Subject: Walking trainer with powered legs

Hello,

We run rehabilitation clinics and need a wheeled gait trainer with a powered leg exoskeleton. It walks patients across the floor after a stroke or a spinal injury, and carries part or all of their weight. Today two therapists move the legs by hand. With our partner clinics we would take about 100 a year.

Patients are adults of 1.60 to 1.90 m, up to 100 kg, and 300 to 370 mm across the hips. They start on a backless stool up to 550 mm wide with its seat at 450 mm. The machine raises them to standing, and can lift them until both feet hang clear while the legs keep stepping. Rate the lift at 2.5 kN and 40 mm/s. In walking it should relieve 300 N while the pelvis rises and falls by 40 mm.

Hips and knees need 180 degrees a second. At toe-off we want the thigh 10 degrees back with the knee bent 40. Toes mustn't drag. A patient who stumbles may put 500 N down on one hand grip.

One therapist steers, and must reach both legs from the sides. Our doors are 950 mm wide and 2000 mm high, and the lift car is 1400 mm deep. Keep the machine under 120 kg. Allow for 400 W of electrical load and an hour away from the mains.

Patient and therapist must each be able to stop everything. Without power the lift must hold, and let the patient down by hand. Floors are level and dry, and surfaces are wiped with disinfectant. IEC 60601-1 and IEC 80601-2-78 apply.

The maker is a medical equipment firm with machining, sheet metal, welding, printing, sewing and electronics assembly. Its regular suppliers cover castings, forgings, extrusions, mouldings, formed plastics, springs, grinding and coatings.

Regards,
Head of Therapy

The designer's answer:

**What the patient asks of the machine**

- Whole weight: 100 kg is about 1000 N. With some 40 kg of moving structure the lift carries about 1.4 kN.
- Leg lengths: thigh and lower leg are each about 0.245 of body height, so 392 to 466 mm.
- Limp leg: 16 kg at 0.41 m, plus 6.6 kg of exoskeleton at about 0.5 m, asks 48 N m at the hip when raised 30 degrees. The lower leg, held level, asks about 29 N m at the knee.
- Stumble: 500 N on one grip.

**Where the support stands**

| Choice | Taken | Rejected, and why |
|---|---|---|
| Carrying the patient | One column behind him | Fixed overhead boom: a 1.90 m patient with his feet lifted, plus a hanger, exceeds the 2.0 m door. Two side columns: they stand where the therapist reaches the legs, and need two lifts kept level |
| Base | U of two low rails, open in front | Closed frame: it blocks the stool and the feet |
| Weight relief | Spring between lift nut and carriage | Lift motor following the pelvis: 20 mm each way in a 1.3 s step peaks at 97 mm/s, and the lift makes 40 |
| Joint gearing | Strain wave, 120:1 | Two-stage planetary: its backlash shows at every torque reversal |

The hip lies 445 mm ahead of the column. This limits the backward heel swing. Moving patient, arms and front castors 130 mm forward would cure it, but the machine would grow from 1311 to 1441 mm and miss the lift car. So before release that move must be made, and the rear castors and rail ends must come 50 mm forward too, for 1441 − 50 = 1391 mm. Rails, uprights, brackets and arms then bend more, and their sums and the balance backward have to be redone.

**Base and column**

The rails are 60 x 30 x 3 tube, laid flat to stay low. The patient puts 1000 × 782 / 1165 / 2 = 336 N on each front castor. Over 851 mm that makes 286 N m, or 61 MPa, and about 4.7 mm of sag.

Two 40 x 60 x 2 uprights share 490 N m from the patient, about 45 MPa at their screw holes. Four guide blocks, 242 mm apart in height, take about 1.0 kN each from him.

**Lift and float**

A 20 x 5 ball screw moves the nut 400 mm down and 260 mm up. The 0.64 N m motor with 5:1 gearing gives 0.64 × 5 × 2π / 0.005 × 0.8 = 3.2 kN. At 40 mm/s the screw turns at 480 rpm. A power-off brake holds the load, a safety nut backs up the ball nut, and a hexagon socket in the screw's top takes a hand key.

The float spring gives 5.2 N/mm. At 300 N of relief it is 58 mm down, and the pelvis moves it between 38 and 78 mm, inside its 85 mm. Relief then swings by 104 N each way. Beyond 440 N the carriage lands on a buffer and the lift carries everything. A sensor reads the unloading from the spring's length.

**Carrying the pelvis**

Two padded leg loops carry the patient, and the belt only keeps him upright. The straps lean 36 degrees, so each eye takes 500 / cos 36° = 618 N. The path runs through hip plates, width slides, pelvis beam and brackets to the carriage. Lead screws set 270 to 410 mm between the links, and the slides are then clamped.

**Powered joints and legs**

Hips and knees share one module, with a drum 76 mm across and 65 mm long.

| Axis | Needs | Gets |
|---|---|---|
| Hip | 48 N m at 30 degrees, about 80 with the leg held high, both in passing | 0.4 × 120 × 0.75 = 36 N m rated, 107 peak |
| Knee | 29 N m | the same |
| Both | 180 deg/s | 3580 rpm / 120 × 6 = 179 deg/s at rated torque |
| Ankle | 1.3 N m to hold up a limp shod foot | sprung plunger, 3.1 N m with the foot level |

A crossed roller bearing carries each link. The peak is twice the gear's rated 52 N m, so it is for short use and the gear supplier must confirm it. Hardened pins in a covered arc stop each hip and knee mechanically. The knee's bend ends at 101 degrees: with the shortest thigh the calf pad would press on the thigh shell from about 105, and the longest legs on the stool ask about 92.

The leg slides are 32 x 12 mm. A push of 100 N sideways at the longest leg's sole makes 73.5 N m where the thigh slide leaves its link. Net of slot and index holes that is 124 MPa, a quarter of 7075's yield strength. A thumb screw's tip enters index holes 10 mm apart, so length doesn't rely on friction.

**Arms**

A 500 N push on a grip acts 756 mm from the sleeve's mouth. The aluminium beam sees about 104 MPa at its rear pad-screw holes and bends about 15 mm. The 20 mm steel blade behind it takes 461 N m of twist, about 85 MPa in shear.

**Pieces at 100 machines a year**

| Pieces | Material | Process and what it asks |
|---|---|---|
| Base rails, uprights | S355 tube | Sawn, drilled, welded, powder coated |
| Cross member, spine foot, head plate | S235 | Sawn, milled or plate-cut; welded |
| Guide rail seats | S355 | Ground and tapped after welding, so weld distortion leaves the guides true |
| Arm blades, gussets, sleeves | S355 | Cut, welded |
| Arm beams | 6061-T6 tube | Sawn, drilled, powder coated |
| Carriage plate, drive block, pelvis beam | 6061-T6 | Milled, anodised; motor and screw pilots bored in one set-up |
| Joint housings, links, leg slides, ankle forks | 7075-T6 | Milled, anodised; one link serves all four places |
| Motor housings; shafts and output plugs | 6061-T6; stainless 303 | Milled and turned |
| Column and battery covers | 5052-H32, 1.5 mm | Laser-cut; deburred, as a coat alone leaves the cut edges sharp to hands and cables; bent, powder coated |
| Thigh and shank covers | ABS, 2 mm | Vacuum formed, walls drafted 4 degrees |
| Hip covers, cover bridges; end panels | ABS; PETG | Printed in each hand |
| Nose caps | ABS | Injection moulded; one tool serves both sides; not costed |
| Knee lips | NBR | Moulded, bonded into the thigh covers |
| Cuff shells | 6061-T6, 6 mm | Cut, bent, anodised |
| Belt, loops, cuff pads and liners | Fabric, foam filled where padded | Cut, sewn |
| Arm pads | Plywood, foam, imitation leather | Routed, moulded, formed |

Bought parts include castors, guides, screw and supports, motors, gear sets, bearings, servo drives, batteries and buckles.

**Power, stops and cables**

Two 12.8 V, 20 Ah packs sit low beside the column. In series they hold 512 Wh. The main board's charging tracks are 3 mm wide, for a 3 A charger and a full charge in about 20 / 3 = 6.7 hours; narrow ones for 1.5 A would take over 13. Two buttons on the column and one in each grip break two stop loops. Each loop feeds one contactor and one safe torque off input on all five drives, and either loop sets the lift brake.

Power and signal cables reach the carriage through an energy chain. One harness then runs to each leg, with loops at hip and knee.

**Assembly and service**

1. Weld and coat the frames; bolt rails, cross member and spine together.
2. Screw the drive bar to the ground seats, and the lift drive, built on the bench, to the bar. 
3. Fit the carriage, and tighten the floating top support with the carriage at the top. Add arm frames, electronics, covers and batteries, then the pelvis parts.
4. Press stop and slide pins into each bare link before fitting it; otherwise the press force goes through the output bearing.
5. Build each leg on the bench, hang it on its width slide and plug in its harness. Fit the arms last.

The rear shroud unscrews for access to the electronics. The cuff liners come out for washing.

**Check against the brief**

| Target | Verdict |
|---|---|
| Lift 2.5 kN, 40 mm/s | Met: 3.2 kN, and 480 × 5 = 2400 rpm of the motor's 200 W / 0.64 N m = 2980 rpm |
| 1.60 to 1.90 m | Met: thigh 370 to 470, knee to ankle 375 to 475 mm |
| Hips 300 to 370 mm | Met: down to 270 between links; 391 between harness eyes at the widest. Below about 320 the cuff pads must be drawn in |
| Stool 550 wide, seat 450 | To be tested: width and height fit, with 651 between front wheels turned inward and the hip axis down to 495, against about 540 seated. But the thigh cuffs' shells reach 98 mm below a level thigh's axis, so the seat must end within about 230 mm ahead of the hip; the buyer must be asked for its depth |
| Feet clear | To be tested: the longest leg clears by 35 mm with the foot level, 16 with the toe fully up, less the buffer's squeeze. Pushed fully down, the toe reaches 6 mm too low, so the nut's upward travel must grow |
| 300 N relief over 40 mm | Met on average only: 196 to 404 N over the 40 mm. The buyer must say whether that will do; if not, the float needs a softer, longer spring |
| 180 deg/s | Not shown: 150 W / 0.4 N m = 3580 rpm gives 179 deg/s at 36 N m, with nothing to spare. The speed at 48 N m and on low batteries must be read from the motor's curve, and a faster motor or lower gearing chosen if it falls short |
| Toe-off, knee at 40 degrees | **Missed**: about 26 degrees with 400 mm from hip to knee and 415 to the ankle, 20 at the longest. Only software keeps the heel 25 mm off the column, so a second controller on the main board works out the heel's place on its own, from the motors' encoders, and opens both stop loops when it comes nearer. How far the legs run on from 180 deg/s, and so whether they stop short of the column, is to be tested |
| Toes don't drag | To be tested in walking |
| 500 N on a grip | Met for strength: 104 of the beam's 276 MPa yield, and 85 of about 200 MPa in shear in the blade. At 300 N of relief the arms first sink 7 to 47 mm, until the float's buffer catches them; if trials show that this doesn't steady him, the float needs a lock |
| Reach to both legs | Met: only low rails, 140 mm high and about 185 at their nose caps, stand beside them, and the arm beams pass above, 1070 mm up as drawn |
| One therapist steers | Not shown: all four castors swivel, and the model has no push handle. One must be added, and steering tried with a patient's weight |
| Doors, lift car | Met: 836 wide, 944 with both brake pedals swung out, which leaves 3 mm a side; arms at most 1502 high; about 1312 long, and about 1390 with the patient moved forward |
| Under 120 kg | To be weighed: specified at 90, the pieces add up to about 103 |
| 400 W for an hour | Met: 512 / 400 = 1.28 h with full packs, and an hour until they have aged to 78% of their capacity |
| Stops, holding, hand lowering | Provided; for 2.5 kN the brake must hold 2500 × 0.005 / 2π / 5 = 0.40 N m at the motor, which its supplier must confirm. The key turns against the brake, so its effort is to be tested |
| Disinfectant, both standards | To be tested |

Other weak spots:
- The joints have no brakes. If power fails in walking, or a stop button or the second controller cuts it, the patient sinks until the float buffer catches him. This drop must be tried with a dummy, and brakes added if it could hurt him.
- The hip can't hold a raised limp leg for long. How long must be worked out from the motor's heating, and the gait kept within it.

The model doesn't have the move forward yet: it still shows the patient, arms, castors and rail ends before it.

design.py (build123d, millimetres) builds the pieces and their assembly, and ends with product, the parts list, where each made piece names the folder of its shop programs. Part 1 of 5:

FILE: design.py
"""Overground gait trainer: two powered legs on a lifting column that rolls on four castors."""
import math
from collections import defaultdict, namedtuple
from contextlib import contextmanager
from functools import cache

from build123d import *


# x is the wearer's left, y backward, z up; the origin lies on the floor under the column.
SIDES = (1, -1)
HAND = {1: "Left", -1: "Right"}

# ---- Base
RAIL_W, RAIL_H, RAIL_WALL, RAIL_R = 60, 30, 3, 4
RAIL_X, RAIL_TOP, RAIL_REAR, RAIL_L = 385, 140, 277, 1255
RAIL_INNER, RAIL_FRONT = RAIL_X - RAIL_W / 2, RAIL_REAR - RAIL_L
CASTOR_Y = (RAIL_FRONT + 45, RAIL_REAR - 45)
CASTOR_PLATE, CASTOR_HOLES, CASTOR_PAD_T, CASTOR_PAD_WINDOW = (60, 80), (46, 62), 8, (30, 50, 8)
CASTOR_H = RAIL_TOP - RAIL_H - CASTOR_PAD_T
WHEEL_D, WHEEL_W, CASTOR_TRAIL = 75, 25, 22
NOSE_CREST = [(198, 1.5), (55, 48.5, 90), (14, 38, 30), (-4.5, -3, 12), (-5, -29)]
NOSE_SECTION, NOSE_WALL, NOSE_SKIRT, NOSE_RAKE = [(33.4, -40), (32.7, -3), (22, 56)], 2.3, 88, 5
NOSE_RIBS = (28, 70)
NOSE_SCREWS = [(x, y) for x in (-19, 19) for y in (113, 155)]
CROSS_W, CROSS_H, CROSS_WALL, CROSS_R, CROSS_Y, CROSS_TOP = 180, 50, 3, 6, 8, 150
CROSS_FRONT, CROSS_REAR = CROSS_Y - CROSS_W / 2, CROSS_Y + CROSS_W / 2
CROSS_VENT_D, CROSS_VENTS = 50, [(s * x, CROSS_Y + s * y) for s in SIDES for x, y in ((0, 34), (208, 0), (284, 0))]  # under column and batteries
LUG_L, LUG_T, LUG_H, LUG_HOLES, LUG_HOLE_Z = 56, 16, 35, (15, 44), 121
LUG_GAP = 5  # behind the rear lug; it takes the tube's tolerance and the weld's pull
LUG_Y = {-1: CROSS_FRONT + CROSS_WALL + LUG_T / 2, 1: CROSS_REAR - CROSS_WALL - LUG_GAP - LUG_T / 2}

# ---- Spine
PAD_T, FOOT_T, HEAD_T, SPINE_HALF, SPINE_FRONT = 12, 10, 8, 125, -99
FOOT_Z, HEAD_Z = CROSS_TOP + PAD_T, 1410
FOOT_TOP = FOOT_Z + FOOT_T
FOOT_BOLTS = [(s * x, y) for s in SIDES for x, y in ((60, -58), (60, -32), (100, -6), (100, 68))]
FOOT_DOWELS = [(s * 60, 20) for s in SIDES]
UPRIGHT_W, UPRIGHT_D, UPRIGHT_WALL, UPRIGHT_R, UPRIGHT_X, UPRIGHT_Y = 40, 60, 2, 4, 100, -62.5
SEAT_W, SEAT_T, SEAT_OVERRUN, BOSS_D = 20, 5.5, 5, 12  # the seat is ground from a 20 x 6 bar
GUIDE_FACE = UPRIGHT_Y + UPRIGHT_D / 2 + SEAT_T
SCREW_Y, SCREW_D, SCREW_LEAD = -60, 20, 5
MOTOR_PILOT, MOTOR_PCD = 50, 70  # 60 mm servo flange
SUPPORT_PILOT, SUPPORT_PCD, SUPPORT_H = 40, 50, 15  # FK15 and FF15
HEAD_SLOT_W, TOP_PLATE, TOP_PLATE_SCREWS, TOP_PLATE_PLAY = 30, (124, 62, 8), [(s * 50, 0) for s in SIDES], 4
PILOT_PLAY, MOTOR_SEAT, SUPPORT_SEAT, SUPPORT_BORE_L, MOTOR_FLANGE_T = 0.02, 347, 442, 20, 19
DRIVE_BLOCK_HALF, COUPLING_WINDOW = 46, (34, 52, 10.5)
DRIVE_BAR_L, DRIVE_BAR_T, DRIVE_BAR_TOP, DRIVE_BAR_SCREWS = 222, 20, 405, (356, 376, 396)
DRIVE_BLOCK_SCREWS = [(s * 38, z) for s in SIDES for z in (357, 384)]
SCREW_SHOULDER, COUPLING_Z, TOP_SEAT = SUPPORT_SEAT + SUPPORT_H + 2, MOTOR_SEAT + 20, HEAD_Z + HEAD_T + TOP_PLATE[2]
Key = namedtuple("Key", "size length floor z")
MOTOR_KEY, SCREW_KEY = Key(5, 14, 4, 28), Key(4, 16, 3.5, -62)  # DIN 6885 A, on 14 and 12
NUT_D, NUT_L, NUT_PLAY, NUT_PCD, NUT_Z = 36, 41, 0.1, 47, 916  # DIN 69051, 20 x 5
NUT_BLOCK_H, NUT_BLOCK_HALF, NUT_BLOCK_TAIL = 16, 32, 61
NUT_HOLES = (45, 90, 135, 225, 270, 315)

# ---- Lift
LIFT, LIFT_FORCE, LIFT_SPEED = (-400, 260), 2500, 40
CARRIAGE_Z, CARRIAGE_W, CARRIAGE_H, CARRIAGE_T = 970, 250, 310, 12
BLOCK_SPAN, BLOCK_L, BLOCK_W, BLOCK_H, BLOCK_HOLES = 242, 78, 44, 30, (32, 36)  # HGH20CA
GUIDE_W, GUIDE_H, GUIDE_PITCH, GUIDE_HOLES = 20, 17.5, 60, 16  # HGR20
GUIDE_L = BLOCK_SPAN + BLOCK_L + LIFT[1] - LIFT[0]
GUIDE_Z = CARRIAGE_Z + (LIFT[0] + LIFT[1]) / 2
GUIDE_SCREWS = [(k - (GUIDE_HOLES - 1) / 2) * GUIDE_PITCH for k in range(GUIDE_HOLES)]
CARRIAGE_FRONT = GUIDE_FACE + BLOCK_H
CARRIAGE_BACK, CARRIAGE_TOP = CARRIAGE_FRONT + CARRIAGE_T, CARRIAGE_Z + CARRIAGE_H / 2
LOW_BUFFER_D, LOW_BUFFER_Y = 20, GUIDE_FACE + DRIVE_BAR_T / 2 + 1
HIGH_BUFFER_D, HIGH_BUFFERS = 30, [(s * 60, CARRIAGE_FRONT + CARRIAGE_T / 2) for s in SIDES]

# ---- Float: the carriage rides on a spring over the ball nut, so the pelvis rises and falls with the step, and the spring's length tells the unloading
FLOAT = (-85, 10)
FLOAT_WIRE, FLOAT_SPRING_D, FLOAT_COILS, FLOAT_FREE, FLOAT_SPRING_L = 6, 64, 13, 273, 200  # 5.2 N/mm; as drawn it bears carriage and legs, on its buffer 440 N more
SPRING_GUIDE_D, SPRING_GUIDE_FLANGE, FLOAT_BUFFER_BORE, FLOAT_BUFFER_H = 49, 3, 30, 12
YOKE_HALF, YOKE_H, YOKE_BORE, YOKE_SEAT, YOKE_LEG = 36, 13, 24, 3, (22, 37)
YOKE_Z = NUT_Z + NUT_BLOCK_H + SPRING_GUIDE_FLANGE + FLOAT_SPRING_L - YOKE_SEAT
YOKE_SCREWS = [(s * 20, YOKE_Z - YOKE_LEG[1] + 10) for s in SIDES]
ROLLER_X, ROLLER_D, ROLLER_PLAY, ROLLER_PIN = -13, 14, 0.4, (8, 12)  # keeps the nut from turning, and ends the float's rise; its pin is to ISO 7379
FLOAT_SENSOR, FLOAT_SENSOR_X, FLOAT_SENSOR_HOLES, FLOAT_MAGNET = (18, 110, 14), 13, 122, (6, 3)
ROLLER_Z = NUT_Z + NUT_BLOCK_H / 2
FLOAT_SENSOR_Z = ROLLER_Z - sum(FLOAT) / 2

# ---- Column covers
SHEET, COLUMN_X, COLUMN_Y, COLUMN_R = 1.5, 150, 104, 28  # inside the shrouds
SHROUD_BOTTOM, SHROUD_TOP, CAP_BOTTOM, COLUMN_TOP = 151, 1412, 1345, 1445
SEAM_Y, SIDE_SLOT_W, SIDE_SLOT_BOTTOM = 25, 60, 545
PANEL_HALF, PANEL_NECK, PANEL_BOTTOM, FRONT_SLOT_W, FRONT_SLOT_Z = 88, 68, 460, 30, (475, 1340)  # at the stroke's ends, 25 and more stay free wherever a finger reaches
VENT_Z, VENT_ANGLES, FILTER_T = (805, 1110), (14, 72), 5
SHROUD_SCREW_Y, SHROUD_SCREW_Z, REAR_SCREW_X = -47, (215, 760, 1290), 90
BRUSH_BACK, BRISTLE_T, BRUSH_OVERRUN, BRUSH_PARTING = (10, 3), 1.5, 10, 20
STOP_BUTTONS, MAIN_SWITCH, CHARGE_SOCKET = [(s * 65, 1230) for s in SIDES], (40, 700), (-40, 700)
TOUCH_PANEL, TOUCH_WINDOW, TOUCH_HOLES, TOUCH_Z = (160, 104), (130, 86), (146, 70), 1130
BATTERY_PORT, BATTERY_PORT_D = (2, 264), 25
WING_TOP, WING_END, WING_LEAN, WING_R, WING_SKIRT, WING_BACK_LEAN = 290, 381, 8, 25, 132, 28
WING_FRONT_SCREW, WING_REAR_SCREWS, WING_SCREW_Z = 346, (200, 330), 139
BATTERY, BATTERY_AT, STRAP_HOLES = (151, 98, 95), (248, 4), 66

# ---- Electrics
TRAY_Y, TRAY_T, TRAY_HALF, TRAY_DEPTH = 50, 2, 110, 42
TRAY_SCREWS = [(s * 50, 76) for s in SIDES]
BOARD, BOARD_HOLES, BOARD_Z, BOARD_T, BOARD_LIFT = (150, 80), (140, 70), 560, 1.6, 6
DRIVE, DRIVE_HOLES, DRIVE_FOOT = (36, 58, 22), (28, 51), 3
SOCKET_ROW = 32  # the sockets stand in a row above and a row below the board's middle
UPPER_SOCKETS = {"low limit": 56, "high limit": 43, "stop": 28, "switch": 13, "charger": 0, "panel": -15, "carriage signals": -42}
LOWER_SOCKETS = {"contactor 1": 50, "supply": 22, "contactor 2": -5, "brake": -23, "lift signals": -47}
LIFT_DRIVE_AT, RESISTOR_AT, RESISTOR_HOLES = (-70, 365), (20, 365), 40
FUSE_HOLDER, CONTACTOR, FOOT_HOLES = (20, 56, 24), (38, 56, 40), 68
FUSE_AT, CONTACTORS_AT, POWER_BLOCK_AT = (95, 350), [(50, 450), (-5, 450)], (-70, 450)
SENSOR_L, SENSOR_X, SENSOR_GAP, SENSOR_LEAD = 40, 86, 3, 5  # an arm blade passes each limit sensor's face, and trips it so far before the buffers
ENCODER_SIDE, ENCODER_SOCKET = 9, 12  # from the axis: the motor's sensor over its ring magnet's rim, and the socket
CHAIN_R, CHAIN_T, CHAIN_X, CHAIN_Y = 80, 19, 40, (CARRIAGE_BACK + TRAY_Y) / 2  # the energy chain hangs between carriage and tray
CHAIN_END, CHAIN_END_HOLES, CHAIN_CABLES = (40, 26), [(17, s * 10) for s in SIDES], ((10, -2.7), (5, 5.2))
CHAIN_ENDS = [(CHAIN_X, 760), (CHAIN_X - 2 * CHAIN_R, 835)]  # on the tray and on the carriage
TRAY_PORTS, PORT_D = [(0, 202), (CHAIN_X, 860)], 40
CLIP_REACH, HARNESS_CLIP_Y, HARNESS_D = 13, -215, 7
JUNCTION, JUNCTION_Z, JUNCTION_HOLES, HARNESS_Z = (40, 56, 22), 1064, 52, 1047

# ---- Arms
ARM_X, ARM_TOP, ARM_FRONT, ARM_REAR = 333, 1100, -922, 20
SLEEVE, SLEEVE_WALL, SLEEVE_R, SLEEVE_Y, COLLAR_T = (65, 35), 2, 3, (-141, 92), 3
SLEEVE_Z = ARM_TOP - RAIL_H - SLEEVE_WALL + SLEEVE[1] / 2
SLEEVE_ROWS, SLEEVE_SCREW_X, SLEEVE_PORT_Y, SLEEVE_PORT_D = (-122, 4), 18, 75, 8
SLEEVE_SCREWS = [(s * SLEEVE_SCREW_X, y) for s in SIDES for y in SLEEVE_ROWS]
DOUBLER, NUT_BAR_T, NUT_BAR_END = (56, 30, 6), 10, 13
BLADE_T, BLADE_ROOT, BLADE_TOP, BLADE_H, BLADE_TIP = 20, 56, 1055, 72, (6, 58)  # the tip, from the arm's top
GUSSET_T, GUSSET = 6, [(-55, 0, 3), (-55, -28, 6), (2, -65, 8), (48, -65, 8), (86, -28, 6), (86, 0, 3)]  # y, and z from the arm's top
BLADE_SCREWS = [(x, BLADE_TOP - z) for x in (68, 104) for z in (13, 59)]
ARM_PAD, ARM_PAD_Y, PAD_CORNER, PAD_EDGE, PAD_BOARD_T, LEATHER = (80, 700, 46), -512, 20, 16, 12, 1
PAD_SCREWS = (-280, 0, 280)
GRIP_Y, GRIP_D, GRIP_CORE_D, GRIP_COLLAR, GRIP_L, GRIP_CAP_H, GRIP_BORE, GRIP_SCREWS = -897, 32, 25, 9, 104, 30, 16, 9
GRIP_FLOOR, GRIP_PORT, BUTTON_D, BUTTON_PITCH, BUTTON_BORE = 25, 10.5, 12, 0.75, 11.3

# ---- Pelvis
HIP_X, HIP_Y, HIP_Z = 196, -550, 890  # the middle of the hip's output face
WIDTH_SET, DEPTH_SET = (-49, 21), (-50, 50)  # 270 to 410 between the links, 70 to 170 behind the hip
BRACKET_X, BRACKET_T, BRACKET_Z, BRACKET_NECK, BRACKET_HEEL = 40, 12, (905, 1075), 1040, (-24, 830)  # the heel meets the buffer out of a finger's reach
BRACKET_SCREWS = (850, 920, 990, 1025)
BEAM_L, BEAM_T, BEAM_H, BEAM_BACK, BEAM_Z, BEAM_GROOVE, BEAM_SCREWS = 320, 25, 60, -330, 990, 3, (-15, 0, 15)
WIDTH_BAR, WIDTH_BAR_START, WIDTH_CLAMPS, WIDTH_END_SCREWS = (19, 44), 62, (105, 140), 14
WIDTH_BAR_BACK = BEAM_BACK - BEAM_T + BEAM_GROOVE
WIDTH_BAR_Y = WIDTH_BAR_BACK - WIDTH_BAR[0] / 2
TENON, MORTISE = 6, (WIDTH_BAR[0] + 0.04, WIDTH_BAR[1] + 8, 3.5)  # the width slide's end stands in a pocket of the hip plate
SPINDLE_D, SPINDLE_LEAD, SPINDLE_L, SPINDLE_JOURNAL, SPINDLE_OFF, KNOB_PIN_Z = 12, 3, 109, 10, 12, 20  # Tr 12 x 3, behind the beam
SPINDLE_NUT_X, SPINDLE_NUT_HOLES = 142, 30
DEPTH_T, DEPTH_Z, DEPTH_H, DEPTH_CLAMPS = 10, 1048, 48, (-315, -245)
BACK_Y, BACK_T, BACK_W, BACK_Z, BACK_SCREWS = -402, 8, 200, (1024, 1150), (1036, 1085, 1128)
BELT_HALF, BELT_R, BELT_T, BELT_Z, BELT_H, BELT_STRAP = (155, 127), 100, 5, 1083, 97, 50
BELT_SPARE, BELT_FLAP_T, BELT_LOOP, BELT_LOOP_ANGLE = 160, 3, (20, 76, 1), 30  # both straps let out for a waist of 1180, and draw in to 750 over the lapped ends
BELT_Y = BACK_Y - BACK_T - BELT_HALF[1]
BELT_SCREWS, BELT_CLAMP, BACK_PAD_T = (56, 50), (96, 80, 8), 8
SEAT_STRAP_W, SEAT_STRAP_LEAN, SEAT_LOOP = 25, 36, [(92, -230, 70), (92, -115, 60), (3.6, 0, 5)]  # half a leg loop, from the groin up to its eye
SEAT_PAD_W, SEAT_PAD_T, SEAT_PAD_RISE, SEAT_SPARE = 60, 5, 94, (90, 25)
EYE_AT, EYE_T, EYE_REACH, EYE_SLOT, EYE_ROUND, EYE_SCREWS = (8, 110), 12, 21, 5, 5, (-23, 16)  # on the hip plate, over the hip's axis
EYE = [(0, -32), (0, 24), (-32, 24, 8), (-44, 6, 8), (-20, -32, 6)]
WEBBING, PLY_GAP, BAR_RISE = 2, 0.2, 6.5
BUCKLES, BUCKLE_BAR, BUCKLE_RAIL = {"Belt": (76, 58), "Cuff": (62, 46), "Seat": (60, 34)}, 7.5, 3.5  # length and width; each bar lies so far from its end

# ---- Joint module; z runs outward from the output face, y toward the lug
DRUM_D, GEAR_D, GEAR_PCD, GEAR_SCREWS = 76, 70, 62, 12  # strain wave set, size 20
GEAR_RATIO, CUP_D, CUP_PCD, CUP_SCREWS, WEB_BORE = 120, 51, 24, 8, 54
OUTPUT_D, OUTPUT_T, OUTPUT_PCD, OUTPUT_SCREWS, PLUG_D = 46, 10, 36, 8, 14
HOUSING_Z, WEB_Z, SPLINE_TOP, CUP_BOSS_TOP = (0, 42), (20, 30), 37.5, 15
LUG_W, LUG_REACH, LUG_FACES = 44, 76, (8, 21)
LUG_SCREWS = [(s * 11, v) for s in SIDES for v in (50, 66)]
MOTOR_END, MOTOR_FLOOR, STATOR_D, STATOR_Z, ROTOR_D, WINDING = 60, 41, 50, (45, 55), 29, 3.5
INNER_BEARING_Z, OUTER_BEARING_Z, BEARING_W = 21, 37.5, 5
SHIM_ROOM, END_PLAY = 1, 0.04  # the shim is chosen to leave the motor shaft this much
SHAFT_END, SHAFT_BORE, ROD_D, ROD_L, WAVE_SEAT, WAVE_FLAT = 58, 6, 5, 65, 14, 6.3
PLUG_END = SHAFT_END - 2 - ROD_L  # the encoder rod is pressed home flush with it
ORING_Z, ORING_GROOVE, CAP_WALL = 39.7, 67.6, 1.4
CAP_TOP, CAP_PCD, CAP_SCREWS, ENCODER_D, ENCODER_PCD = 65, 70, (30, 150, 210, 330), 62, 56
GLAND_D, GLAND_PITCH, GLAND_L, GLAND_FLAT, GLAND_Z, GLAND_ANGLES = 12, 1.5, 20, 37, 51.5, {"hip": 45, "knee": 135}  # from the back, over the top
CHAMBER_PCD, CHAMBER_W, CHAMBER_HALF, CHAMBER_FLOOR = 50, 15, 40, 47.5  # behind the gland, where the lead's cores part for winding and encoder
STOP_PCD, STOP_D, STOP_L, TRACK_W, TRACK_DEPTH, TRACK_HALF = 85, 8, 16, 8.4, 5, 77  # the stop pins run in a blind arc of the housing, which the link's head covers
STOP_ANGLES = {"hip": (44,), "knee": (-24, -75)}  # from the link's length, toward the back: the hip stops at -33 and 121, the knee at -2 and 101, before the calf pad meets the shortest thigh's shell

# ---- Legs; u runs backward and v up the link from its upper joint
THIGH, SHANK, SOLE = 400, 415, 80
THIGH_SET, SHANK_SET = (-30, 70), (-40, 60)  # set shorter, the covers would meet the knee and the foot
INDEX_PITCH, INDEX_D, INDEX_DEPTH, THUMB_L = 10, 5.1, 4, 20  # holes in the slides' edges for the thumb screw's tip
HIP_RANGE, KNEE_RANGE, ANKLE_RANGE = (-30, 115), (0, 100), (-20, 20)
POSE = {1: dict(hip=-2, knee=19, ankle=14), -1: dict(hip=16, knee=9, ankle=-5)}
LINK_T, LINK_W, LINK_L, LINK_HEAD, CHANNEL_START, CHANNEL_H = 12, 52, 290, 50, 95, 8.2
SLIDE_W, SLIDE_T, SLIDE_TOP, SLIDE_PIN, SLIDE_PIN_D, THUMB_V = 32, 12, 140, 280, 6, 270  # 100 N sideways at the longest leg's sole put 124 MPa in the thigh slide
SLIDE_FLOOR, SLIDE_MID = LUG_FACES[0] - SLIDE_T, LUG_FACES[0] - SLIDE_T / 2
SLIDE_END_T, KNEE_STEP, ANKLE_STEP = 8, 58, 36  # the slides are thinner only over the shank link's head and in the ankle's fork
GUIDE_PLATE_T, GUIDE_PLATE_X, BRIDGE_V, GUIDE_PLATE_V, KNEE_DRIVE_V = 4, 21, (110, 250), (212, 284), 153
GUIDE_PLATE_TOP = CHANNEL_H + GUIDE_PLATE_T
BRIDGE_T = 5
BRIDGE_TOP, KNEE_CLIP_U = GUIDE_PLATE_TOP + BRIDGE_T, GUIDE_PLATE_X - CLIP_REACH
HIP_PLATE_T, HIP_PLATE_TOP, HIP_PORT, HIP_PORT_D = 12, 170, (118, 132), 22  # the port passes the harness's plug
HIP_PLATE = [(-20, 41, 4), (22, 41, 4), (30, 62, 10), (210, 66, 10), (246, 86, 10), (246, 114, 10), (210, 134, 10), (160, 134, 10), (146, HIP_PLATE_TOP, 8), (-5, HIP_PLATE_TOP, 10), (-5, 100, 20), (-20, 80, 10)]
HIP_COVER = [(18, 56, 12), (138, 56, 50), (138, 210, 14), (18, 210, 14)]
HIP_COVER_H, HIP_COVER_WALL, HIP_COVER_SCREWS, HIP_DRIVE_AT = 35, 2.4, [(30, 95), (30, 158), (124, 100)], (76, 128)
COVER_RIM, COVER_WALL, COVER_DRAFT, COVER_CROWN, COVER_SCREW_Z, COVER_SPANS = 19, 2, 4, 250, 27, 30
COVER_SCATTER = 0.25  # a formed wall comes out up to so much thicker, and the screw heads stand that far out
COVER_ROWS = {  # v, front, back, height, corner radius
    "thigh": [(80, -46, 58, 83, 14), (0, -47, 62, 83, 14), (-100, -46, 64, 82, 15), (-175, -43, 63, 79, 15), (-238, -40, 45, 77, 15), (-300, -35, 38, 74, 15), (-370, -30, 31, 70, 14)],
    "shank": [(30, -46, 47, 73, 12), (-40, -45, 47, 73, 13), (-130, -41, 48, 69, 17), (-230, -37, 44, 66, 17), (-320, -32, 35, 63, 16), (-410, -26, 24, 59, 14)]}
COVER_TRIM = {  # the corners behind the knee are cut back for a full bend at the shortest thigh, and the one before the hip for the leads
    "thigh": [(-60, -8), (-24, 18), (8, 40, 60), (46, 68, 4), (56, -2, 10), (75, -8), (75, -260), (22, -262, 20), (-22, -314, 20), (-60, -314)],
    "shank": [(-60, -4), (-30, -4, 3), (-18, -22, 20), (16, -22, 22), (30, 10, 3), (54, -100), (60, -340), (14, -380, 25), (-14, -380, 20), (-60, -362)]}
# The thigh cover ends in a soft lip, so that hard edges stay 25 apart at every length and bend of the knee
LIP_T, LIP_LAP, LIP_EDGE = 3.5, 10, [(75, -240), (75, -250), (-22, -342, 20), (-60, -342)]
KNEE_LEAD_V, LIP_MOUTH = 300, (-350, -318, 62)  # the mouth takes the knee's gland at the shortest thighs
THUMB_NOTCH = (-THUMB_V - 9, -THUMB_V + 9, 32)
COVER_NOTCHES = {"thigh": [(-50, 40, 41), THUMB_NOTCH, (-KNEE_LEAD_V - 22, -KNEE_LEAD_V + 10, 32)], "shank": [THUMB_NOTCH]}  # in the front wall: from v, to v, up to z
Cuff = namedtuple("Cuff", "depth width radius height v strap_v spares")  # depth and width are halves; the spare lengths of strap let the shank cuff out for a calf of 450
CUFFS = {"thigh": Cuff(90, 74, 54, 125, 277, 258, (45, 25)), "shank": Cuff(68, 60, 48, 125, 182, 182, (28, 75))}
CUFF_STRAP_W, CUFF_PITCH, KEEPER = 38, 22, (16, 38, 2)  # keepers pin the strap to both ends of the shell
CUFF_HOLES = [c.strap_v + s * CUFF_PITCH / 2 for c in CUFFS.values() for s in SIDES]
SHELL_SCREWS, BUCKLE_FLAT, TAIL_L, HEM = (26, 28), 30, 135, 14
SHIN_SLEEVE_T, SHIN_SLEEVE_TURN = 2, 45
CUFF_PAD_T, CUFF_LINER_T, CUFF_SHELL_T, CUFF_SHELL_H, BINDING = 5, 4, 6, 44, (1, 10)
TONGUE_T, TONGUE_H, TONGUE_R, SHIN_PLATE, SHIN_RIVETS = 4, 112, 18, (54, 56, 4), [(s * 7, 0) for s in SIDES]

# ---- Feet; the origin is the ankle
SOLE_T, FOOT_PLATE_T = 4, 6
FOOT_DECK = SOLE_T + FOOT_PLATE_T - SOLE
FORK_W, FORK_GAP, FORK_R, FORK_FLOOR, ANKLE_PIN_D, BUSH_D = 28, 10.2, 13, 14, 10, 12
CLIP_GROOVE = (8, 1.3)  # DIN 6799
FORK_SCREWS = [(u, z) for u in (-18, 6) for z in (-7, 7)]
PLUNGER_U, PLUNGER_D, PLUNGER_L, PLUNGER_BORE, SPRING_SEAT, SPUR = 30, 16, 44, 13.5, -66, (38, 2)  # the spur's reach and underside
SPRING_WIRE, SPRING_D, SPRING_COILS, SPRING_FREE = 2, 13, 19, 76  # 103 N, or 3.1 N m, with the foot level; a limp shod foot asks 1.3
SHOE_Z, HEEL_U, HEEL_HALF, HEEL_R, HEEL_T, HEEL_FRONT, HEEL_H = -70, 62, 50, 44, 2.5, -78, 66
HEEL_TOE_H, HEEL_TRIM, HEEL_TRIM_FRONT = 30, (1.2, 7), -46
FOOT_OUTLINE = [(70, SHOE_Z - 57, 50), (70, 54, 8), (-90, 54, 8), (-90, -10, 10), (-135, -14, 25), (-135, SHOE_Z - 57, 30)]  # u, z
BAR_Z, BAR_W, BAR_SCREWS = 42, 20, (-76, -56, 48)
INSTEP_AT, INSTEP_LEAN, INSTEP_RISE, INSTEP_W, INSTEP_RIVETS = (-58, FOOT_DECK + 18), 20, 70, 25, (-2, 10)
LADDER_W, LADDER_RISE, LADDER_TAIL = 20, INSTEP_RISE + WEBBING + 1.5, 50

# ---- Fasteners
PITCH = {2.5: 0.45, 3: 0.5, 4: 0.7, 5: 0.8, 6: 1, 8: 1.25, 10: 1.5, 12: 1.75}
CLEARANCE = {2.5: 2.9, 3: 3.4, 4: 4.5, 4.2: 4.8, 5: 5.5, 6: 6.6, 8: 9, 10: 11}
HEAD_D = {"ISO4762": {3: 5.5, 4: 7, 5: 8.5, 6: 10, 8: 13, 10: 16}, "ISO7380": {2.5: 4.7, 3: 5.7, 4: 7.6, 5: 9.5, 6: 10.5, 8: 14}, "TAPPING": {4.2: 8},
          "ISO10642": {2.5: 5.6, 3: 6.72, 4: 8.96, 5: 11.2, 6: 13.44, 8: 17.92}}
KEY = {2.5: 2, 3: 2.5, 4: 3, 4.2: 3, 5: 4, 6: 5, 8: 6, 10: 8}
RIVET_NUT = {5: (7, 12)}  # hole and length
CLINCH_NUT = {3: (4.2, 6.3, 1.5), 4: (5.4, 7.9, 2)}  # hole, body and height
WASHER_T, HEAVY_WASHER_T, PRESS, PIN_PRESS, LEAD_IN = 1.6, 4, 0.02, 0.03, 0.5

X, Y, Z = Vector(1, 0, 0), Vector(0, 1, 0), Vector(0, 0, 1)
CUT, KEEP = Mode.SUBTRACT, Mode.INTERSECT


# ======================================================================== features
def sin(degrees):
    return math.sin(math.radians(degrees))


def cos(degrees):
    return math.cos(math.radians(degrees))


def tan(degrees):
    return math.tan(math.radians(degrees))


def top_view(z):
    """Sketch in x and y; extrudes up."""
    return Plane((0, 0, z), X, Z)


def side_view(x):
    """Sketch in y and z; extrudes along +x."""
    return Plane((x, 0, 0), Y, X)


def front_view(y):
    """Sketch in x and z; extrudes along -y."""
    return Plane((0, y, 0), X, -Y)


def facing(at, way):
    """The place whose z points along way."""
    return Plane(at, z_dir=way).location


def circle_of(pcd, angles, start=0):
    angles = [start + k * 360 / angles for k in range(angles)] if isinstance(angles, int) else angles
    return [(pcd / 2 * cos(a), pcd / 2 * sin(a)) for a in angles]


def grid(w, h, x=0, y=0):
    return [(x + a * w / 2, y + b * h / 2) for a in SIDES for b in SIDES]


def oblong(x0, x1, y0, y1, r=0):
    return [(x0, y0, r), (x1, y0, r), (x1, y1, r), (x0, y1, r)]


def centred(w, h, r=0, x=0, y=0):
    return oblong(x - w / 2, x + w / 2, y - h / 2, y + h / 2, r)


def mirrored(half):
    """A whole outline from its right half."""
    return half + [(-c[0], *c[1:]) for c in reversed(half)]


def traced(corners, closed=True):
    """Lines and arcs through corners (x, y) or (x, y, radius)."""
    points, runs = [Vector(c[0], c[1]) for c in corners], []
    for k, (c, p) in enumerate(zip(corners, points)):
        if len(c) < 3 or not c[2]:
            runs.append((p,))
            continue
        a, b = (points[k - 1] - p).normalized(), (points[(k + 1) % len(points)] - p).normalized()
        half = math.acos(a.dot(b)) / 2
        reach = c[2] / math.tan(half)
        runs.append((p + a * reach, p + (a + b).normalized() * (c[2] / math.sin(half) - c[2]), p + b * reach))
    edges = []
    for k, run in enumerate(runs):
        if len(run) == 3:
            edges.append(Edge.make_three_point_arc(*run))
        if (closed or k + 1 < len(runs)) and (run[-1] - runs[(k + 1) % len(runs)][0]).length > 1e-6:
            edges.append(Edge.make_line(run[-1], runs[(k + 1) % len(runs)][0]))
    return edges


def shifted(corners, by, closed=False):
    """The same path, moved to its left."""
    points, out = [Vector(c[0], c[1]) for c in corners], []
    for k, (c, p) in enumerate(zip(corners, points)):
        a, b = p - points[k - 1], points[(k + 1) % len(points)] - p
        a, b = (a if closed or k else b).normalized(), (b if closed or k + 1 < len(points) else a).normalized()
        q = p + (Z.cross(a) + Z.cross(b)) * (by / (1 + a.dot(b)))
        out.append((q.X, q.Y, c[2] - math.copysign(1, a.cross(b).Z) * by if len(c) > 2 and c[2] else 0))
    return out


def prism(plane, corners, thickness, mode=Mode.ADD):
    """An outline, extruded."""
    extrude(plane * Face(Wire(traced(corners))), thickness, dir=plane.z_dir, mode=mode)


def folded(plane, path, thickness, length, mode=Mode.ADD):
    """Sheet along a path: it lies to the left of the path, or to the right if thickness is negative."""
    other = shifted(path, thickness)
    ends = [Edge.make_line(path[k][:2], other[k][:2]) for k in (0, -1)]
    extrude(plane * Face(Wire(traced(path, False) + traced(other, False) + ends)), length, dir=plane.z_dir, mode=mode)


def slab(x0, x1, y0, y1, z0, z1, mode=Mode.ADD):
    with Locations(((x0 + x1) / 2, (y0 + y1) / 2, (z0 + z1) / 2)):
        Box(abs(x1 - x0), abs(y1 - y0), abs(z1 - z0), mode=mode)


def rods(d, points, way, length, mode=Mode.ADD):
    with Locations(*[facing(p, way) for p in points]):
        Cylinder(d / 2, length, align=(Align.CENTER, Align.CENTER, Align.MIN), mode=mode)


def disc(d, z0, z1, mode=Mode.ADD):
    rods(d, [(0, 0, z0)], Z, z1 - z0, mode)


def spun(profile, mode=Mode.ADD):
    """A half section of (diameter, z) or (diameter, z, radius), revolved about z."""
    revolve(Plane.XZ * Face(Wire(traced([(c[0] / 2, *c[1:]) for c in profile]))), Axis.Z, mode=mode)


def box_tube(plane, w, h, wall, r, length):
    prism(plane, centred(w, h, r), length)
    prism(plane, centred(w - 2 * wall, h - 2 * wall, r - wall), length, CUT)


# Holes come last in each piece and are kept with it, for the programs and for the screws that go into them.
Drilling = namedtuple("Drilling", "points way d depth through tap pitch reamed flat sink recess screw", defaults=(True, 0, 0, False, False, 0, None, None))
Drilled = namedtuple("Drilled", "blank holes")
DRILLED = {}


def cut_holes(piece, row):
    if not hasattr(piece, "drilled"):
        piece.drilled = Drilled(piece.part, [])
    row = row._replace(points=[Vector(p) for p in row.points])
    piece.drilled.holes.append(row)
    starts = [p - row.way * 0.3 for p in row.points]
    rods(row.tap or row.d, starts, row.way, row.depth + (0.6 if row.through else 0.3), CUT)
    if row.tap and not row.through:
        rods(row.d, row.points, row.way, row.depth + 3 * row.pitch, CUT)
    if row.recess:
        rods(row.recess[0], row.points, row.way, row.recess[1], CUT)
    if row.sink:
        with Locations(*[facing(p, row.way) for p in row.points]):
            Cone(row.sink / 2, 0, row.sink / 2, align=(Align.CENTER, Align.CENTER, Align.MIN), mode=CUT)


def drill(piece, d, points, way, depth, **more):
    cut_holes(piece, Drilling(points, way, d, depth, **more))


def tap(piece, size, points, way, depth, through=True, pitch=None):
    pitch = pitch or PITCH[size]
    drill(piece, round(size - pitch + 0.001, 1), points, way, depth, through=through, tap=size, pitch=pitch)


def screw_sizes(screw):
    standard, size = screw.split()
    return standard, *map(float, size.lstrip("M").split("x"))


def clear(piece, screw, points, way, depth, recess=0, **more):
    """Clearance holes for a screw, countersunk or counterbored as its head asks."""
    standard, d, _ = screw_sizes(screw)
    head = HEAD_D[standard][d]
    drill(piece, CLEARANCE[d], points, way, depth, screw=screw, sink=head if standard == "ISO10642" else 0, recess=(head + 1, recess) if recess else None, **more)


def done(piece):
    DRILLED[id(piece.part)] = getattr(piece, "drilled", Drilled(piece.part, []))
    return piece.part


def at_z(points, z):
    return [(x, y, z) for x, y in points]


def at_y(points, y):
    return [(x, y, z) for x, z in points]


def at_x(points, x):
    return [(x, y, z) for y, z in points]


def slot_for(first, last, travel, width, d):
    """From and to of a slot in which pins of diameter d, at first and last, end the travel."""
    return first - travel[1] - d / 2, last - travel[0] + d / 2, -width / 2, width / 2, width / 2


# ======================================================================== base
@cache
def make_base_rail():
    """The origin is the middle of the top edge at the front end."""
    with BuildPart() as p:
        box_tube(Plane((0, RAIL_L, -RAIL_H / 2), X, -Y), RAIL_W, RAIL_H, RAIL_WALL, RAIL_R, RAIL_L)
        clear(p, "ISO7380 M4x35", at_z(NOSE_SCREWS, -RAIL_H), Z, RAIL_H)
    return done(p)


@cache
def make_castor_pad():
    with BuildPart() as p:
        prism(top_view(0), centred(*CASTOR_PLATE, 4), CASTOR_PAD_T)
        prism(top_view(0), centred(*CASTOR_PAD_WINDOW), CASTOR_PAD_T, CUT)
        tap(p, 6, at_z(grid(*CASTOR_HOLES), 0), Z, CASTOR_PAD_T)
    return done(p)


@cache
def make_rail_lug():
    """The face at z = 0 is screwed to the cross member's wall: the front lug under its top, the rear one on its floor, as the load pushes them. The front wall sets the rail square."""
    with BuildPart() as p:
        prism(side_view(0), oblong(-LUG_T / 2, LUG_T / 2, -LUG_H, 0, CROSS_R - CROSS_WALL), LUG_L)
        tap(p, 8, [(sum(LUG_HOLES) / 2, 0, 0)], -Z, 16, through=False)
        tap(p, 8, [(x, -LUG_T / 2, LUG_HOLE_Z + CROSS_WALL - CROSS_TOP) for x in LUG_HOLES], Y, LUG_T)
        drill(p, 6, [(RAIL_INNER - WING_FRONT_SCREW, -LUG_T / 2, WING_SCREW_Z + CROSS_WALL - CROSS_TOP)], Y, LUG_T)  # room for the tip of the battery housing's screw
    return done(p)


@cache
def nose_body(inset):
    """The outside of the nose cap, or with an inset the room in it, open below."""
    crest, tail, hem = shifted(NOSE_CREST, inset), NOSE_CREST[0][0], NOSE_CREST[-1][1]
    under = [(crest[-1][0], hem - 2), (crest[0][0], hem - 2)] if inset else [(NOSE_SKIRT - NOSE_RAKE, hem), (NOSE_SKIRT, 0), (tail, 0)]
    with BuildPart() as p:
        prism(side_view(-40), crest + under, 80)
        prism(front_view(250), mirrored([(x - inset, z) for x, z in NOSE_SECTION]), 300, KEEP)
    return p.part


@cache
def make_nose_cap():
    with BuildPart() as p:
        for y in NOSE_RIBS:  # they stand on the rail; the roots of ribs and bosses are left sharp
            prism(side_view(-40), [(y - 0.5, 0), (y + 0.5, 0), (y + 1, 50), (y - 1, 50)], 80)
        with Locations(*NOSE_SCREWS):
            Cone(4.2, 4.7, 50, align=(Align.CENTER, Align.CENTER, Align.MIN))
            Cone(2.5, 1.6, 50, align=(Align.CENTER, Align.CENTER, Align.MIN), mode=CUT)
        rods(5, at_z(NOSE_SCREWS, 0), Z, 6, CUT)
        add(nose_body(1), mode=KEEP)
        with BuildPart():
            add(nose_body(0))
            with BuildPart(mode=CUT) as room:
                add(nose_body(NOSE_WALL))
                fillet([e for e in room.edges() if abs(e.center().X) > 5 and e.center().Z > NOSE_CREST[-1][1] - 1.5], 1.2)
    return done(p)


@cache
def make_cross_member():
    with BuildPart() as p:
        box_tube(Plane((-RAIL_INNER, CROSS_Y, CROSS_TOP - CROSS_H / 2), Y, X), CROSS_W, CROSS_H, CROSS_WALL, CROSS_R, 2 * RAIL_INNER)
        for k, z in ((-1, CROSS_TOP), (1, CROSS_TOP - CROSS_H)):
            clear(p, "ISO7380 M8x16", [(s * (RAIL_INNER - sum(LUG_HOLES) / 2), LUG_Y[k], z) for s in SIDES], Z * k, CROSS_WALL)
        clear(p, "ISO7380 M8x16", [(s * (RAIL_INNER - x), CROSS_FRONT, LUG_HOLE_Z) for s in SIDES for x in LUG_HOLES], Y, CROSS_WALL)
        tap(p, 4, [(s * WING_FRONT_SCREW, CROSS_FRONT, WING_SCREW_Z) for s in SIDES], Y, CROSS_WALL)
        tap(p, 4, [(s * x, CROSS_REAR, WING_SCREW_Z) for s in SIDES for x in WING_REAR_SCREWS], -Y, CROSS_WALL)
        drill(p, RIVET_NUT[5][0], at_z(grid(2 * BATTERY_AT[0], 2 * STRAP_HOLES, y=BATTERY_AT[1]), CROSS_TOP), -Z, CROSS_WALL)
        for k, z in ((-1, CROSS_TOP), (1, CROSS_TOP - CROSS_H)):
            drill(p, CROSS_VENT_D, at_z(CROSS_VENTS, z), Z * k, CROSS_WALL, flat=True)
    return done(p)


@cache
def make_column_pad():
    with BuildPart() as p:
        prism(top_view(0), centred(2 * SPINE_HALF, CROSS_W - 2 * CROSS_R - 4, 15, y=CROSS_Y), PAD_T)
        prism(top_view(0), centred(92, 136, 12, y=CROSS_Y), PAD_T, CUT)
        for s in SIDES:
            prism(top_view(0), centred(40, 48, 10, s * 92, 31), PAD_T, CUT)
            prism(top_view(0), centred(38, 36, 10, s * 93, -38), PAD_T, CUT)
        tap(p, 10, at_z(FOOT_BOLTS, PAD_T), -Z, PAD_T)
        drill(p, 8 - PRESS, at_z(FOOT_DOWELS, PAD_T), -Z, PAD_T, reamed=True)
    return done(p)


# ======================================================================== spine and lift
@cache
def make_spine_foot():
    with BuildPart() as p:
        prism(top_view(0), mirrored([(SPINE_HALF, SPINE_FRONT, 8), (SPINE_HALF, 0, 40), (110, COLUMN_Y, 10), (80, COLUMN_Y, 4), (66, 86, 6)]), FOOT_T)
        prism(top_view(0), oblong(-46, 46, -89, 66, 12), FOOT_T, CUT)
        for s in SIDES:
            prism(top_view(0), centred(36, 44, 10, s * 89, 32), FOOT_T, CUT)
        clear(p, "ISO4762 M10x20", at_z(FOOT_BOLTS, FOOT_T), -Z, FOOT_T)
        drill(p, 8.02, at_z(FOOT_DOWELS, FOOT_T), -Z, FOOT_T, reamed=True)
        tap(p, 5, at_z(TRAY_SCREWS, FOOT_T), -Z, FOOT_T)
        tap(p, 4, [(s * REAR_SCREW_X, COLUMN_Y, FOOT_T / 2) for s in SIDES], -Y, 11, through=False)
    return done(p)


@cache
def make_upright():
    with BuildPart() as p:
        box_tube(top_view(0), UPRIGHT_W, UPRIGHT_D, UPRIGHT_WALL, UPRIGHT_R, HEAD_Z - FOOT_TOP)
        drill(p, 8, [(0, UPRIGHT_D / 2, z - FOOT_TOP) for z in (*DRIVE_BAR_SCREWS, *(GUIDE_Z + z for z in GUIDE_SCREWS))], -Y, UPRIGHT_WALL)  # room for the screws' tips
    return done(p)


@cache
def make_rail_seat():
    """Stitch welded to the upright, then ground flat and tapped; rail and drive bar share its face. The origin lies under the rail's middle."""
    with BuildPart() as p:
        slab(-SEAT_W / 2, SEAT_W / 2, -SEAT_T, 0, MOTOR_SEAT - GUIDE_Z, GUIDE_L / 2 + SEAT_OVERRUN)
        tap(p, 5, [(0, 0, z) for z in GUIDE_SCREWS], -Y, SEAT_T)
        tap(p, 6, [(0, 0, z - GUIDE_Z) for z in DRIVE_BAR_SCREWS], -Y, SEAT_T)
    return done(p)


@cache
def make_shroud_boss():
    length = COLUMN_X - UPRIGHT_X - UPRIGHT_W / 2
    with BuildPart() as p:
        disc(BOSS_D, 0, length)
        tap(p, 4, [(0, 0, length)], -Z, 9, through=False)
    return done(p)


@cache
def make_drive_bar():
    """Lies across both rail seats with the face that carries the drive block."""
    back = GUIDE_FACE + DRIVE_BAR_T
    with BuildPart() as p:
        prism(front_view(back), oblong(-DRIVE_BAR_L / 2, DRIVE_BAR_L / 2, MOTOR_SEAT, DRIVE_BAR_TOP, 3), DRIVE_BAR_T)
        prism(front_view(back), oblong(-24, 24, MOTOR_SEAT + 11, DRIVE_BAR_TOP - 11, 9), DRIVE_BAR_T, CUT)
        clear(p, "ISO4762 M6x20", [(s * UPRIGHT_X, back, z) for s in SIDES for z in DRIVE_BAR_SCREWS], -Y, DRIVE_BAR_T, recess=6.5)
        clear(p, "ISO4762 M8x35", at_y(DRIVE_BLOCK_SCREWS, back), -Y, DRIVE_BAR_T)
        tap(p, 6, [(s * BRACKET_X, LOW_BUFFER_Y, DRIVE_BAR_TOP) for s in SIDES], -Z, 10, through=False)
    return done(p)


@cache
def make_drive_block():
    """The pilots of motor and fixed support are bored in one set-up, in line and parallel to its back. The origin is on the ball screw."""
    back, height, step, flange = GUIDE_FACE - SCREW_Y, SUPPORT_SEAT - MOTOR_SEAT, SUPPORT_SEAT - SUPPORT_BORE_L, MOTOR_SEAT + MOTOR_FLANGE_T
    with BuildPart() as p:
        prism(top_view(MOTOR_SEAT), mirrored([(back, -back, 6), (back, -5, 12), (DRIVE_BLOCK_HALF, 10, 6), (DRIVE_BLOCK_HALF, back)]), height)
        disc(MOTOR_PILOT + PILOT_PLAY, MOTOR_SEAT, step, CUT)
        disc(SUPPORT_PILOT + PILOT_PLAY, step, SUPPORT_SEAT, CUT)
        prism(front_view(back), coupling_window(), 2 * back, CUT)
        drill(p, 10, at_z(circle_of(MOTOR_PCD, 4, 45), SUPPORT_SEAT), -Z, SUPPORT_SEAT - flange, through=False, flat=True)  # the motor's screws and their key pass here
        clear(p, "ISO4762 M5x30", at_z(circle_of(MOTOR_PCD, 4, 45), flange), -Z, MOTOR_FLANGE_T)
        tap(p, 5, at_z(circle_of(SUPPORT_PCD, 4, 45), SUPPORT_SEAT), -Z, 12, through=False)
        tap(p, 8, at_y(DRIVE_BLOCK_SCREWS, back), -Y, 17, through=False)
    return done(p)


def coupling_window():
    """For the key to the coupling's screws."""
    return centred(*COUPLING_WINDOW, y=COUPLING_Z + 20)


@cache
def make_head_plate():
    rear = COLUMN_Y - SHEET
    with BuildPart() as p:
        prism(top_view(0), mirrored([(SPINE_HALF, SPINE_FRONT, 8), (SPINE_HALF, -26, 20), (102, 20, 20), (102, rear, 6)]), HEAD_T)
        prism(top_view(0), oblong(-HEAD_SLOT_W / 2, HEAD_SLOT_W / 2, SPINE_FRONT - HEAD_SLOT_W, SCREW_Y + HEAD_SLOT_W / 2, HEAD_SLOT_W / 2), HEAD_T, CUT)  # the ball screw goes in from the front
        prism(top_view(0), oblong(-40, 40, -20, rear - 12, 10), HEAD_T, CUT)
        for s in SIDES:
            prism(top_view(0), centred(32, 54, 8, s * 76, 59), HEAD_T, CUT)
            prism(top_view(0), centred(UPRIGHT_W - 12, UPRIGHT_D - 16, 8, s * UPRIGHT_X, UPRIGHT_Y), HEAD_T, CUT)
        tap(p, 8, [(x, y + SCREW_Y, HEAD_T) for x, y in TOP_PLATE_SCREWS], -Z, HEAD_T)
        tap(p, 5, at_z(TRAY_SCREWS, HEAD_T), -Z, HEAD_T)
        tap(p, 6, at_z(HIGH_BUFFERS, HEAD_T), -Z, HEAD_T)
        tap(p, 4, [(s * REAR_SCREW_X, rear, HEAD_T / 2) for s in SIDES], -Y, 11, through=False)
    return done(p)


@cache
def make_support_plate():
    """Carries the floating support. It shifts 2 each way under its washers, and is tightened where the ball screw stands."""
    w, depth, t = TOP_PLATE
    with BuildPart() as p:
        prism(top_view(0), mirrored([(depth / 2, -depth / 2, 10), (w / 2, -14, 8), (w / 2, 14, 8), (depth / 2, depth / 2, 10)]), t)
        disc(SUPPORT_PILOT + 0.3, 0, t, CUT)
        drill(p, 8 + TOP_PLATE_PLAY, at_z(TOP_PLATE_SCREWS, t), -Z, t)
        tap(p, 5, at_z(circle_of(SUPPORT_PCD, 4, 45), t), -Z, t)
    return done(p)

@cache
def make_carriage_plate():
    face, half = front_view(CARRIAGE_BACK), (ROLLER_D + ROLLER_PLAY) / 2
    with BuildPart() as p:
        prism(face, centred(CARRIAGE_W, CARRIAGE_H, 10, y=CARRIAGE_Z), CARRIAGE_T)
        prism(face, centred(48, 50, 12, y=CARRIAGE_Z - 108), CARRIAGE_T, CUT)
        for s in SIDES:
            prism(face, centred(50, 84, 14, s * 84, CARRIAGE_Z - 42), CARRIAGE_T, CUT)
        prism(face, centred(FLOAT_SENSOR[0] + 2, FLOAT_SENSOR[1] + 2, 3, FLOAT_SENSOR_X, FLOAT_SENSOR_Z), CARRIAGE_T, CUT)
        prism(face, centred(2 * half, FLOAT[1] - FLOAT[0] + ROLLER_D, half, ROLLER_X, FLOAT_SENSOR_Z), CARRIAGE_T, CUT)
        blocks = [hole for x, z in grid(2 * UPRIGHT_X, BLOCK_SPAN, y=CARRIAGE_Z) for hole in grid(*BLOCK_HOLES, x, z)]
        clear(p, "ISO4762 M5x12", at_y(blocks, CARRIAGE_BACK), -Y, CARRIAGE_T, recess=5.5)
        clear(p, "ISO4762 M8x30", at_y(YOKE_SCREWS, CARRIAGE_BACK), -Y, CARRIAGE_T)
        clear(p, "ISO4762 M6x20", [(s * BRACKET_X, CARRIAGE_BACK, z) for s in SIDES for z in BRACKET_SCREWS], -Y, CARRIAGE_T, recess=6.5)
        tap(p, 8, [(s * x, CARRIAGE_BACK, z) for s in SIDES for x, z in BLADE_SCREWS], -Y, CARRIAGE_T)
        tap(p, 4, [(CHAIN_ENDS[1][0] + x, CARRIAGE_BACK, CHAIN_ENDS[1][1] + z) for x, z in CHAIN_END_HOLES], -Y, CARRIAGE_T)
        tap(p, 3, [(s * JUNCTION_HOLES / 2, CARRIAGE_BACK, JUNCTION_Z) for s in SIDES], -Y, CARRIAGE_T)
        tap(p, 3, [(FLOAT_SENSOR_X, CARRIAGE_BACK, FLOAT_SENSOR_Z + s * FLOAT_SENSOR_HOLES / 2) for s in SIDES], -Y, CARRIAGE_T)
    return done(p)


@cache
def make_nut_block():
    """The origin is on the ball screw, at the nut's flange."""
    with BuildPart() as p:
        prism(top_view(0), mirrored([(NUT_BLOCK_HALF, -NUT_BLOCK_HALF, 30), (NUT_BLOCK_HALF, 20, 20), (23, NUT_BLOCK_TAIL, 3)]), NUT_BLOCK_H)
        disc(NUT_D + NUT_PLAY, 0, NUT_BLOCK_H, CUT)
        tap(p, 6, at_z(circle_of(NUT_PCD, NUT_HOLES), 0), Z, NUT_BLOCK_H)
        tap(p, 6, [(ROLLER_X, NUT_BLOCK_TAIL, NUT_BLOCK_H / 2)], -Y, 13, through=False)
        drill(p, FLOAT_MAGNET[0] + 0.1, [(FLOAT_SENSOR_X, NUT_BLOCK_TAIL, NUT_BLOCK_H / 2)], -Y, FLOAT_MAGNET[1], through=False, flat=True)
    return done(p)


@cache
def make_spring_guide():
    """The float's spring stands on its flange, at z = 0. The yoke lands on the buffer, which is stretched over its spigot, when the lift takes the whole wearer."""
    seat, foot, top = NUT_D + 0.3, -SPRING_GUIDE_FLANGE, FLOAT_SPRING_L + FLOAT[0] - FLOAT_BUFFER_H
    nut, spigot = foot + NUT_L - NUT_BLOCK_H + 1, FLOAT_BUFFER_BORE + 0.6
    with BuildPart() as p:
        spun([(seat + 1, foot), (FLOAT_SPRING_D, foot), (FLOAT_SPRING_D, 0), (SPRING_GUIDE_D, 0), (SPRING_GUIDE_D, top - 4), (SPRING_GUIDE_D - 3, top),
              (spigot, top), (spigot, top + 3), (spigot - 2, top + 4), (YOKE_BORE, top + 4), (YOKE_BORE, nut), (seat, nut), (seat, foot + LEAD_IN)])
    return done(p)


@cache
def make_float_spring():
    with BuildPart() as p:
        disc(FLOAT_SPRING_D, 0, FLOAT_SPRING_L)
        disc(FLOAT_SPRING_D - 2 * FLOAT_WIRE, 0, FLOAT_SPRING_L, CUT)
    return done(p)


@cache
def make_spring_yoke():
    """The origin is on the ball screw, at the underside; its leg reaches down the carriage plate."""
    back, (thick, long) = CARRIAGE_FRONT - SCREW_Y, YOKE_LEG
    with BuildPart() as p:
        prism(top_view(0), mirrored([(YOKE_HALF, -YOKE_HALF, 34), (YOKE_HALF, back)]), YOKE_H)
        slab(-YOKE_HALF, YOKE_HALF, back - thick, back, -long, 0)
        disc(FLOAT_SPRING_D + 1, 0, YOKE_SEAT, CUT)
        disc(YOKE_BORE, 0, YOKE_H, CUT)
        tap(p, 8, [(x, back, z - YOKE_Z) for x, z in YOKE_SCREWS], -Y, thick)
    return done(p)


# ======================================================================== column covers
def round_column(end, way):
    """The inside of a half shroud, anticlockwise; way is -1 for the front half."""
    return [(way * COLUMN_X, end), (way * COLUMN_X, way * COLUMN_Y, COLUMN_R), (-way * COLUMN_X, way * COLUMN_Y, COLUMN_R), (-way * COLUMN_X, end)]


def side_slots():
    half = SIDE_SLOT_W / 2
    cut = [(half, SIDE_SLOT_BOTTOM, 8), (half, SHROUD_TOP, 16), (half + 17, SHROUD_TOP), (half + 17, COLUMN_TOP)]
    prism(side_view(-200), [(SEAM_Y + c[0], *c[1:]) for c in mirrored(cut)], 400, CUT)


def corner_sector(side, angles, inner, outer):
    """Part of a ring round a front corner of the column."""
    x, y = side * (COLUMN_X - COLUMN_R), COLUMN_R - COLUMN_Y
    on = lambda r, a: (x + side * r * cos(a), y - r * sin(a))
    arcs = [Edge.make_three_point_arc(on(r, angles[0]), on(r, sum(angles) / 2), on(r, angles[1])) for r in (inner, outer)]
    return Face(Wire(arcs + [Edge.make_line(on(inner, a), on(outer, a)) for a in angles]))


@cache
def make_front_shroud():
    with BuildPart() as p:
        folded(top_view(SHROUD_BOTTOM), round_column(SEAM_Y - 0.25, -1), -SHEET, SHROUD_TOP - SHROUD_BOTTOM)
        prism(front_view(-COLUMN_Y), mirrored([(100, SHROUD_BOTTOM - 26, 5), (120, SHROUD_BOTTOM)]), SHEET)
        side_slots()
        opening = [(PANEL_HALF, PANEL_BOTTOM, 25), (PANEL_HALF, 1308, 20), (PANEL_NECK, 1338, 20), (PANEL_NECK, SHROUD_TOP, 22), (PANEL_NECK + 23, SHROUD_TOP), (PANEL_NECK + 23, COLUMN_TOP)]
        prism(front_view(5 - COLUMN_Y), mirrored(opening), 10, CUT)
        for s in SIDES:
            with BuildPart(mode=CUT) as vent:
                extrude(top_view(VENT_Z[0]) * corner_sector(s, VENT_ANGLES, COLUMN_R - 2, COLUMN_R + 4), VENT_Z[1] - VENT_Z[0], dir=Z)
                fillet(vent.edges().filter_by(GeomType.LINE).sort_by(SortBy.LENGTH)[:4], 3)
        for s in SIDES:
            clear(p, "ISO7380 M4x8", [(s * (COLUMN_X + SHEET), SHROUD_SCREW_Y, z) for z in SHROUD_SCREW_Z], X * -s, SHEET)
            drill(p, BATTERY_PORT_D, at_x([BATTERY_PORT], s * (COLUMN_X + SHEET)), X * -s, SHEET)
    return done(p)


@cache
def make_rear_shroud():
    back = COLUMN_Y + SHEET
    with BuildPart() as p:
        folded(top_view(SHROUD_BOTTOM), round_column(SEAM_Y + 0.25, 1), -SHEET, SHROUD_TOP - SHROUD_BOTTOM)
        prism(front_view(back), mirrored([(REAR_SCREW_X + 26, SHROUD_TOP), (REAR_SCREW_X + 14, HEAD_Z + HEAD_T + 6, 8)]), SHEET)
        side_slots()
        for z in range(320, 420, 14):
            for s in SIDES:
                prism(front_view(back), centred(70, 5, 2.5, s * 45, z), SHEET, CUT)
        prism(front_view(back), centred(19.2, 12.9, 0, *MAIN_SWITCH), SHEET, CUT)
        prism(front_view(back), centred(TOUCH_WINDOW[0] + 1, TOUCH_WINDOW[1] + 1, 2, y=TOUCH_Z), SHEET, CUT)
        drill(p, 22.3, at_y(STOP_BUTTONS, back), -Y, SHEET)
        drill(p, 8.2, at_y([CHARGE_SOCKET], back), -Y, SHEET)
        clear(p, "ISO7380 M4x10", [(s * REAR_SCREW_X, back, z) for s in SIDES for z in (FOOT_Z + FOOT_T / 2, HEAD_Z + HEAD_T / 2)], -Y, SHEET)
        clear(p, "ISO7380 M3x6", at_y(grid(*TOUCH_HOLES, y=TOUCH_Z), COLUMN_Y), Y, SHEET)
    return done(p)


@cache
def make_slot_panel():
    with BuildPart() as p:
        prism(front_view(SHEET), oblong(-PANEL_HALF - 18, PANEL_HALF + 18, PANEL_BOTTOM - 18, CAP_BOTTOM, 3), SHEET)
        for s in SIDES:
            prism(front_view(SHEET), oblong(s * BRACKET_X - FRONT_SLOT_W / 2, s * BRACKET_X + FRONT_SLOT_W / 2, *FRONT_SLOT_Z, 8), SHEET, CUT)
    return done(p)


@cache
def make_vent_filter():
    """The origin is the middle of the corner's radius."""
    with BuildPart() as p:
        folded(top_view(0), [(-8, -COLUMN_R), (COLUMN_R, -COLUMN_R, COLUMN_R), (COLUMN_R, 8)], FILTER_T, VENT_Z[1] - VENT_Z[0] + 20)
    return done(p)


@cache
def make_cap_band():
    with BuildPart() as p:
        path = [(-0.1, COLUMN_Y), (-COLUMN_X, COLUMN_Y, COLUMN_R), *round_column(0, -1)[1:3], (COLUMN_X, COLUMN_Y, COLUMN_R), (0.1, COLUMN_Y)]
        folded(top_view(0), path, SHEET, COLUMN_TOP - CAP_BOTTOM - SHEET)
        drill(p, CLEARANCE[4], [(s * REAR_SCREW_X, COLUMN_Y, HEAD_Z + HEAD_T / 2 - CAP_BOTTOM) for s in SIDES], -Y, SHEET)
    return done(p)


@cache
def make_cap_lid():
    with BuildPart() as p:
        prism(top_view(0), centred(2 * COLUMN_X, 2 * COLUMN_Y, COLUMN_R), SHEET)
        drill(p, 16, [(0, SCREW_Y, SHEET)], -Z, SHEET)  # for the key that turns the screw against the brake, to lower the lift by hand
    return done(p)
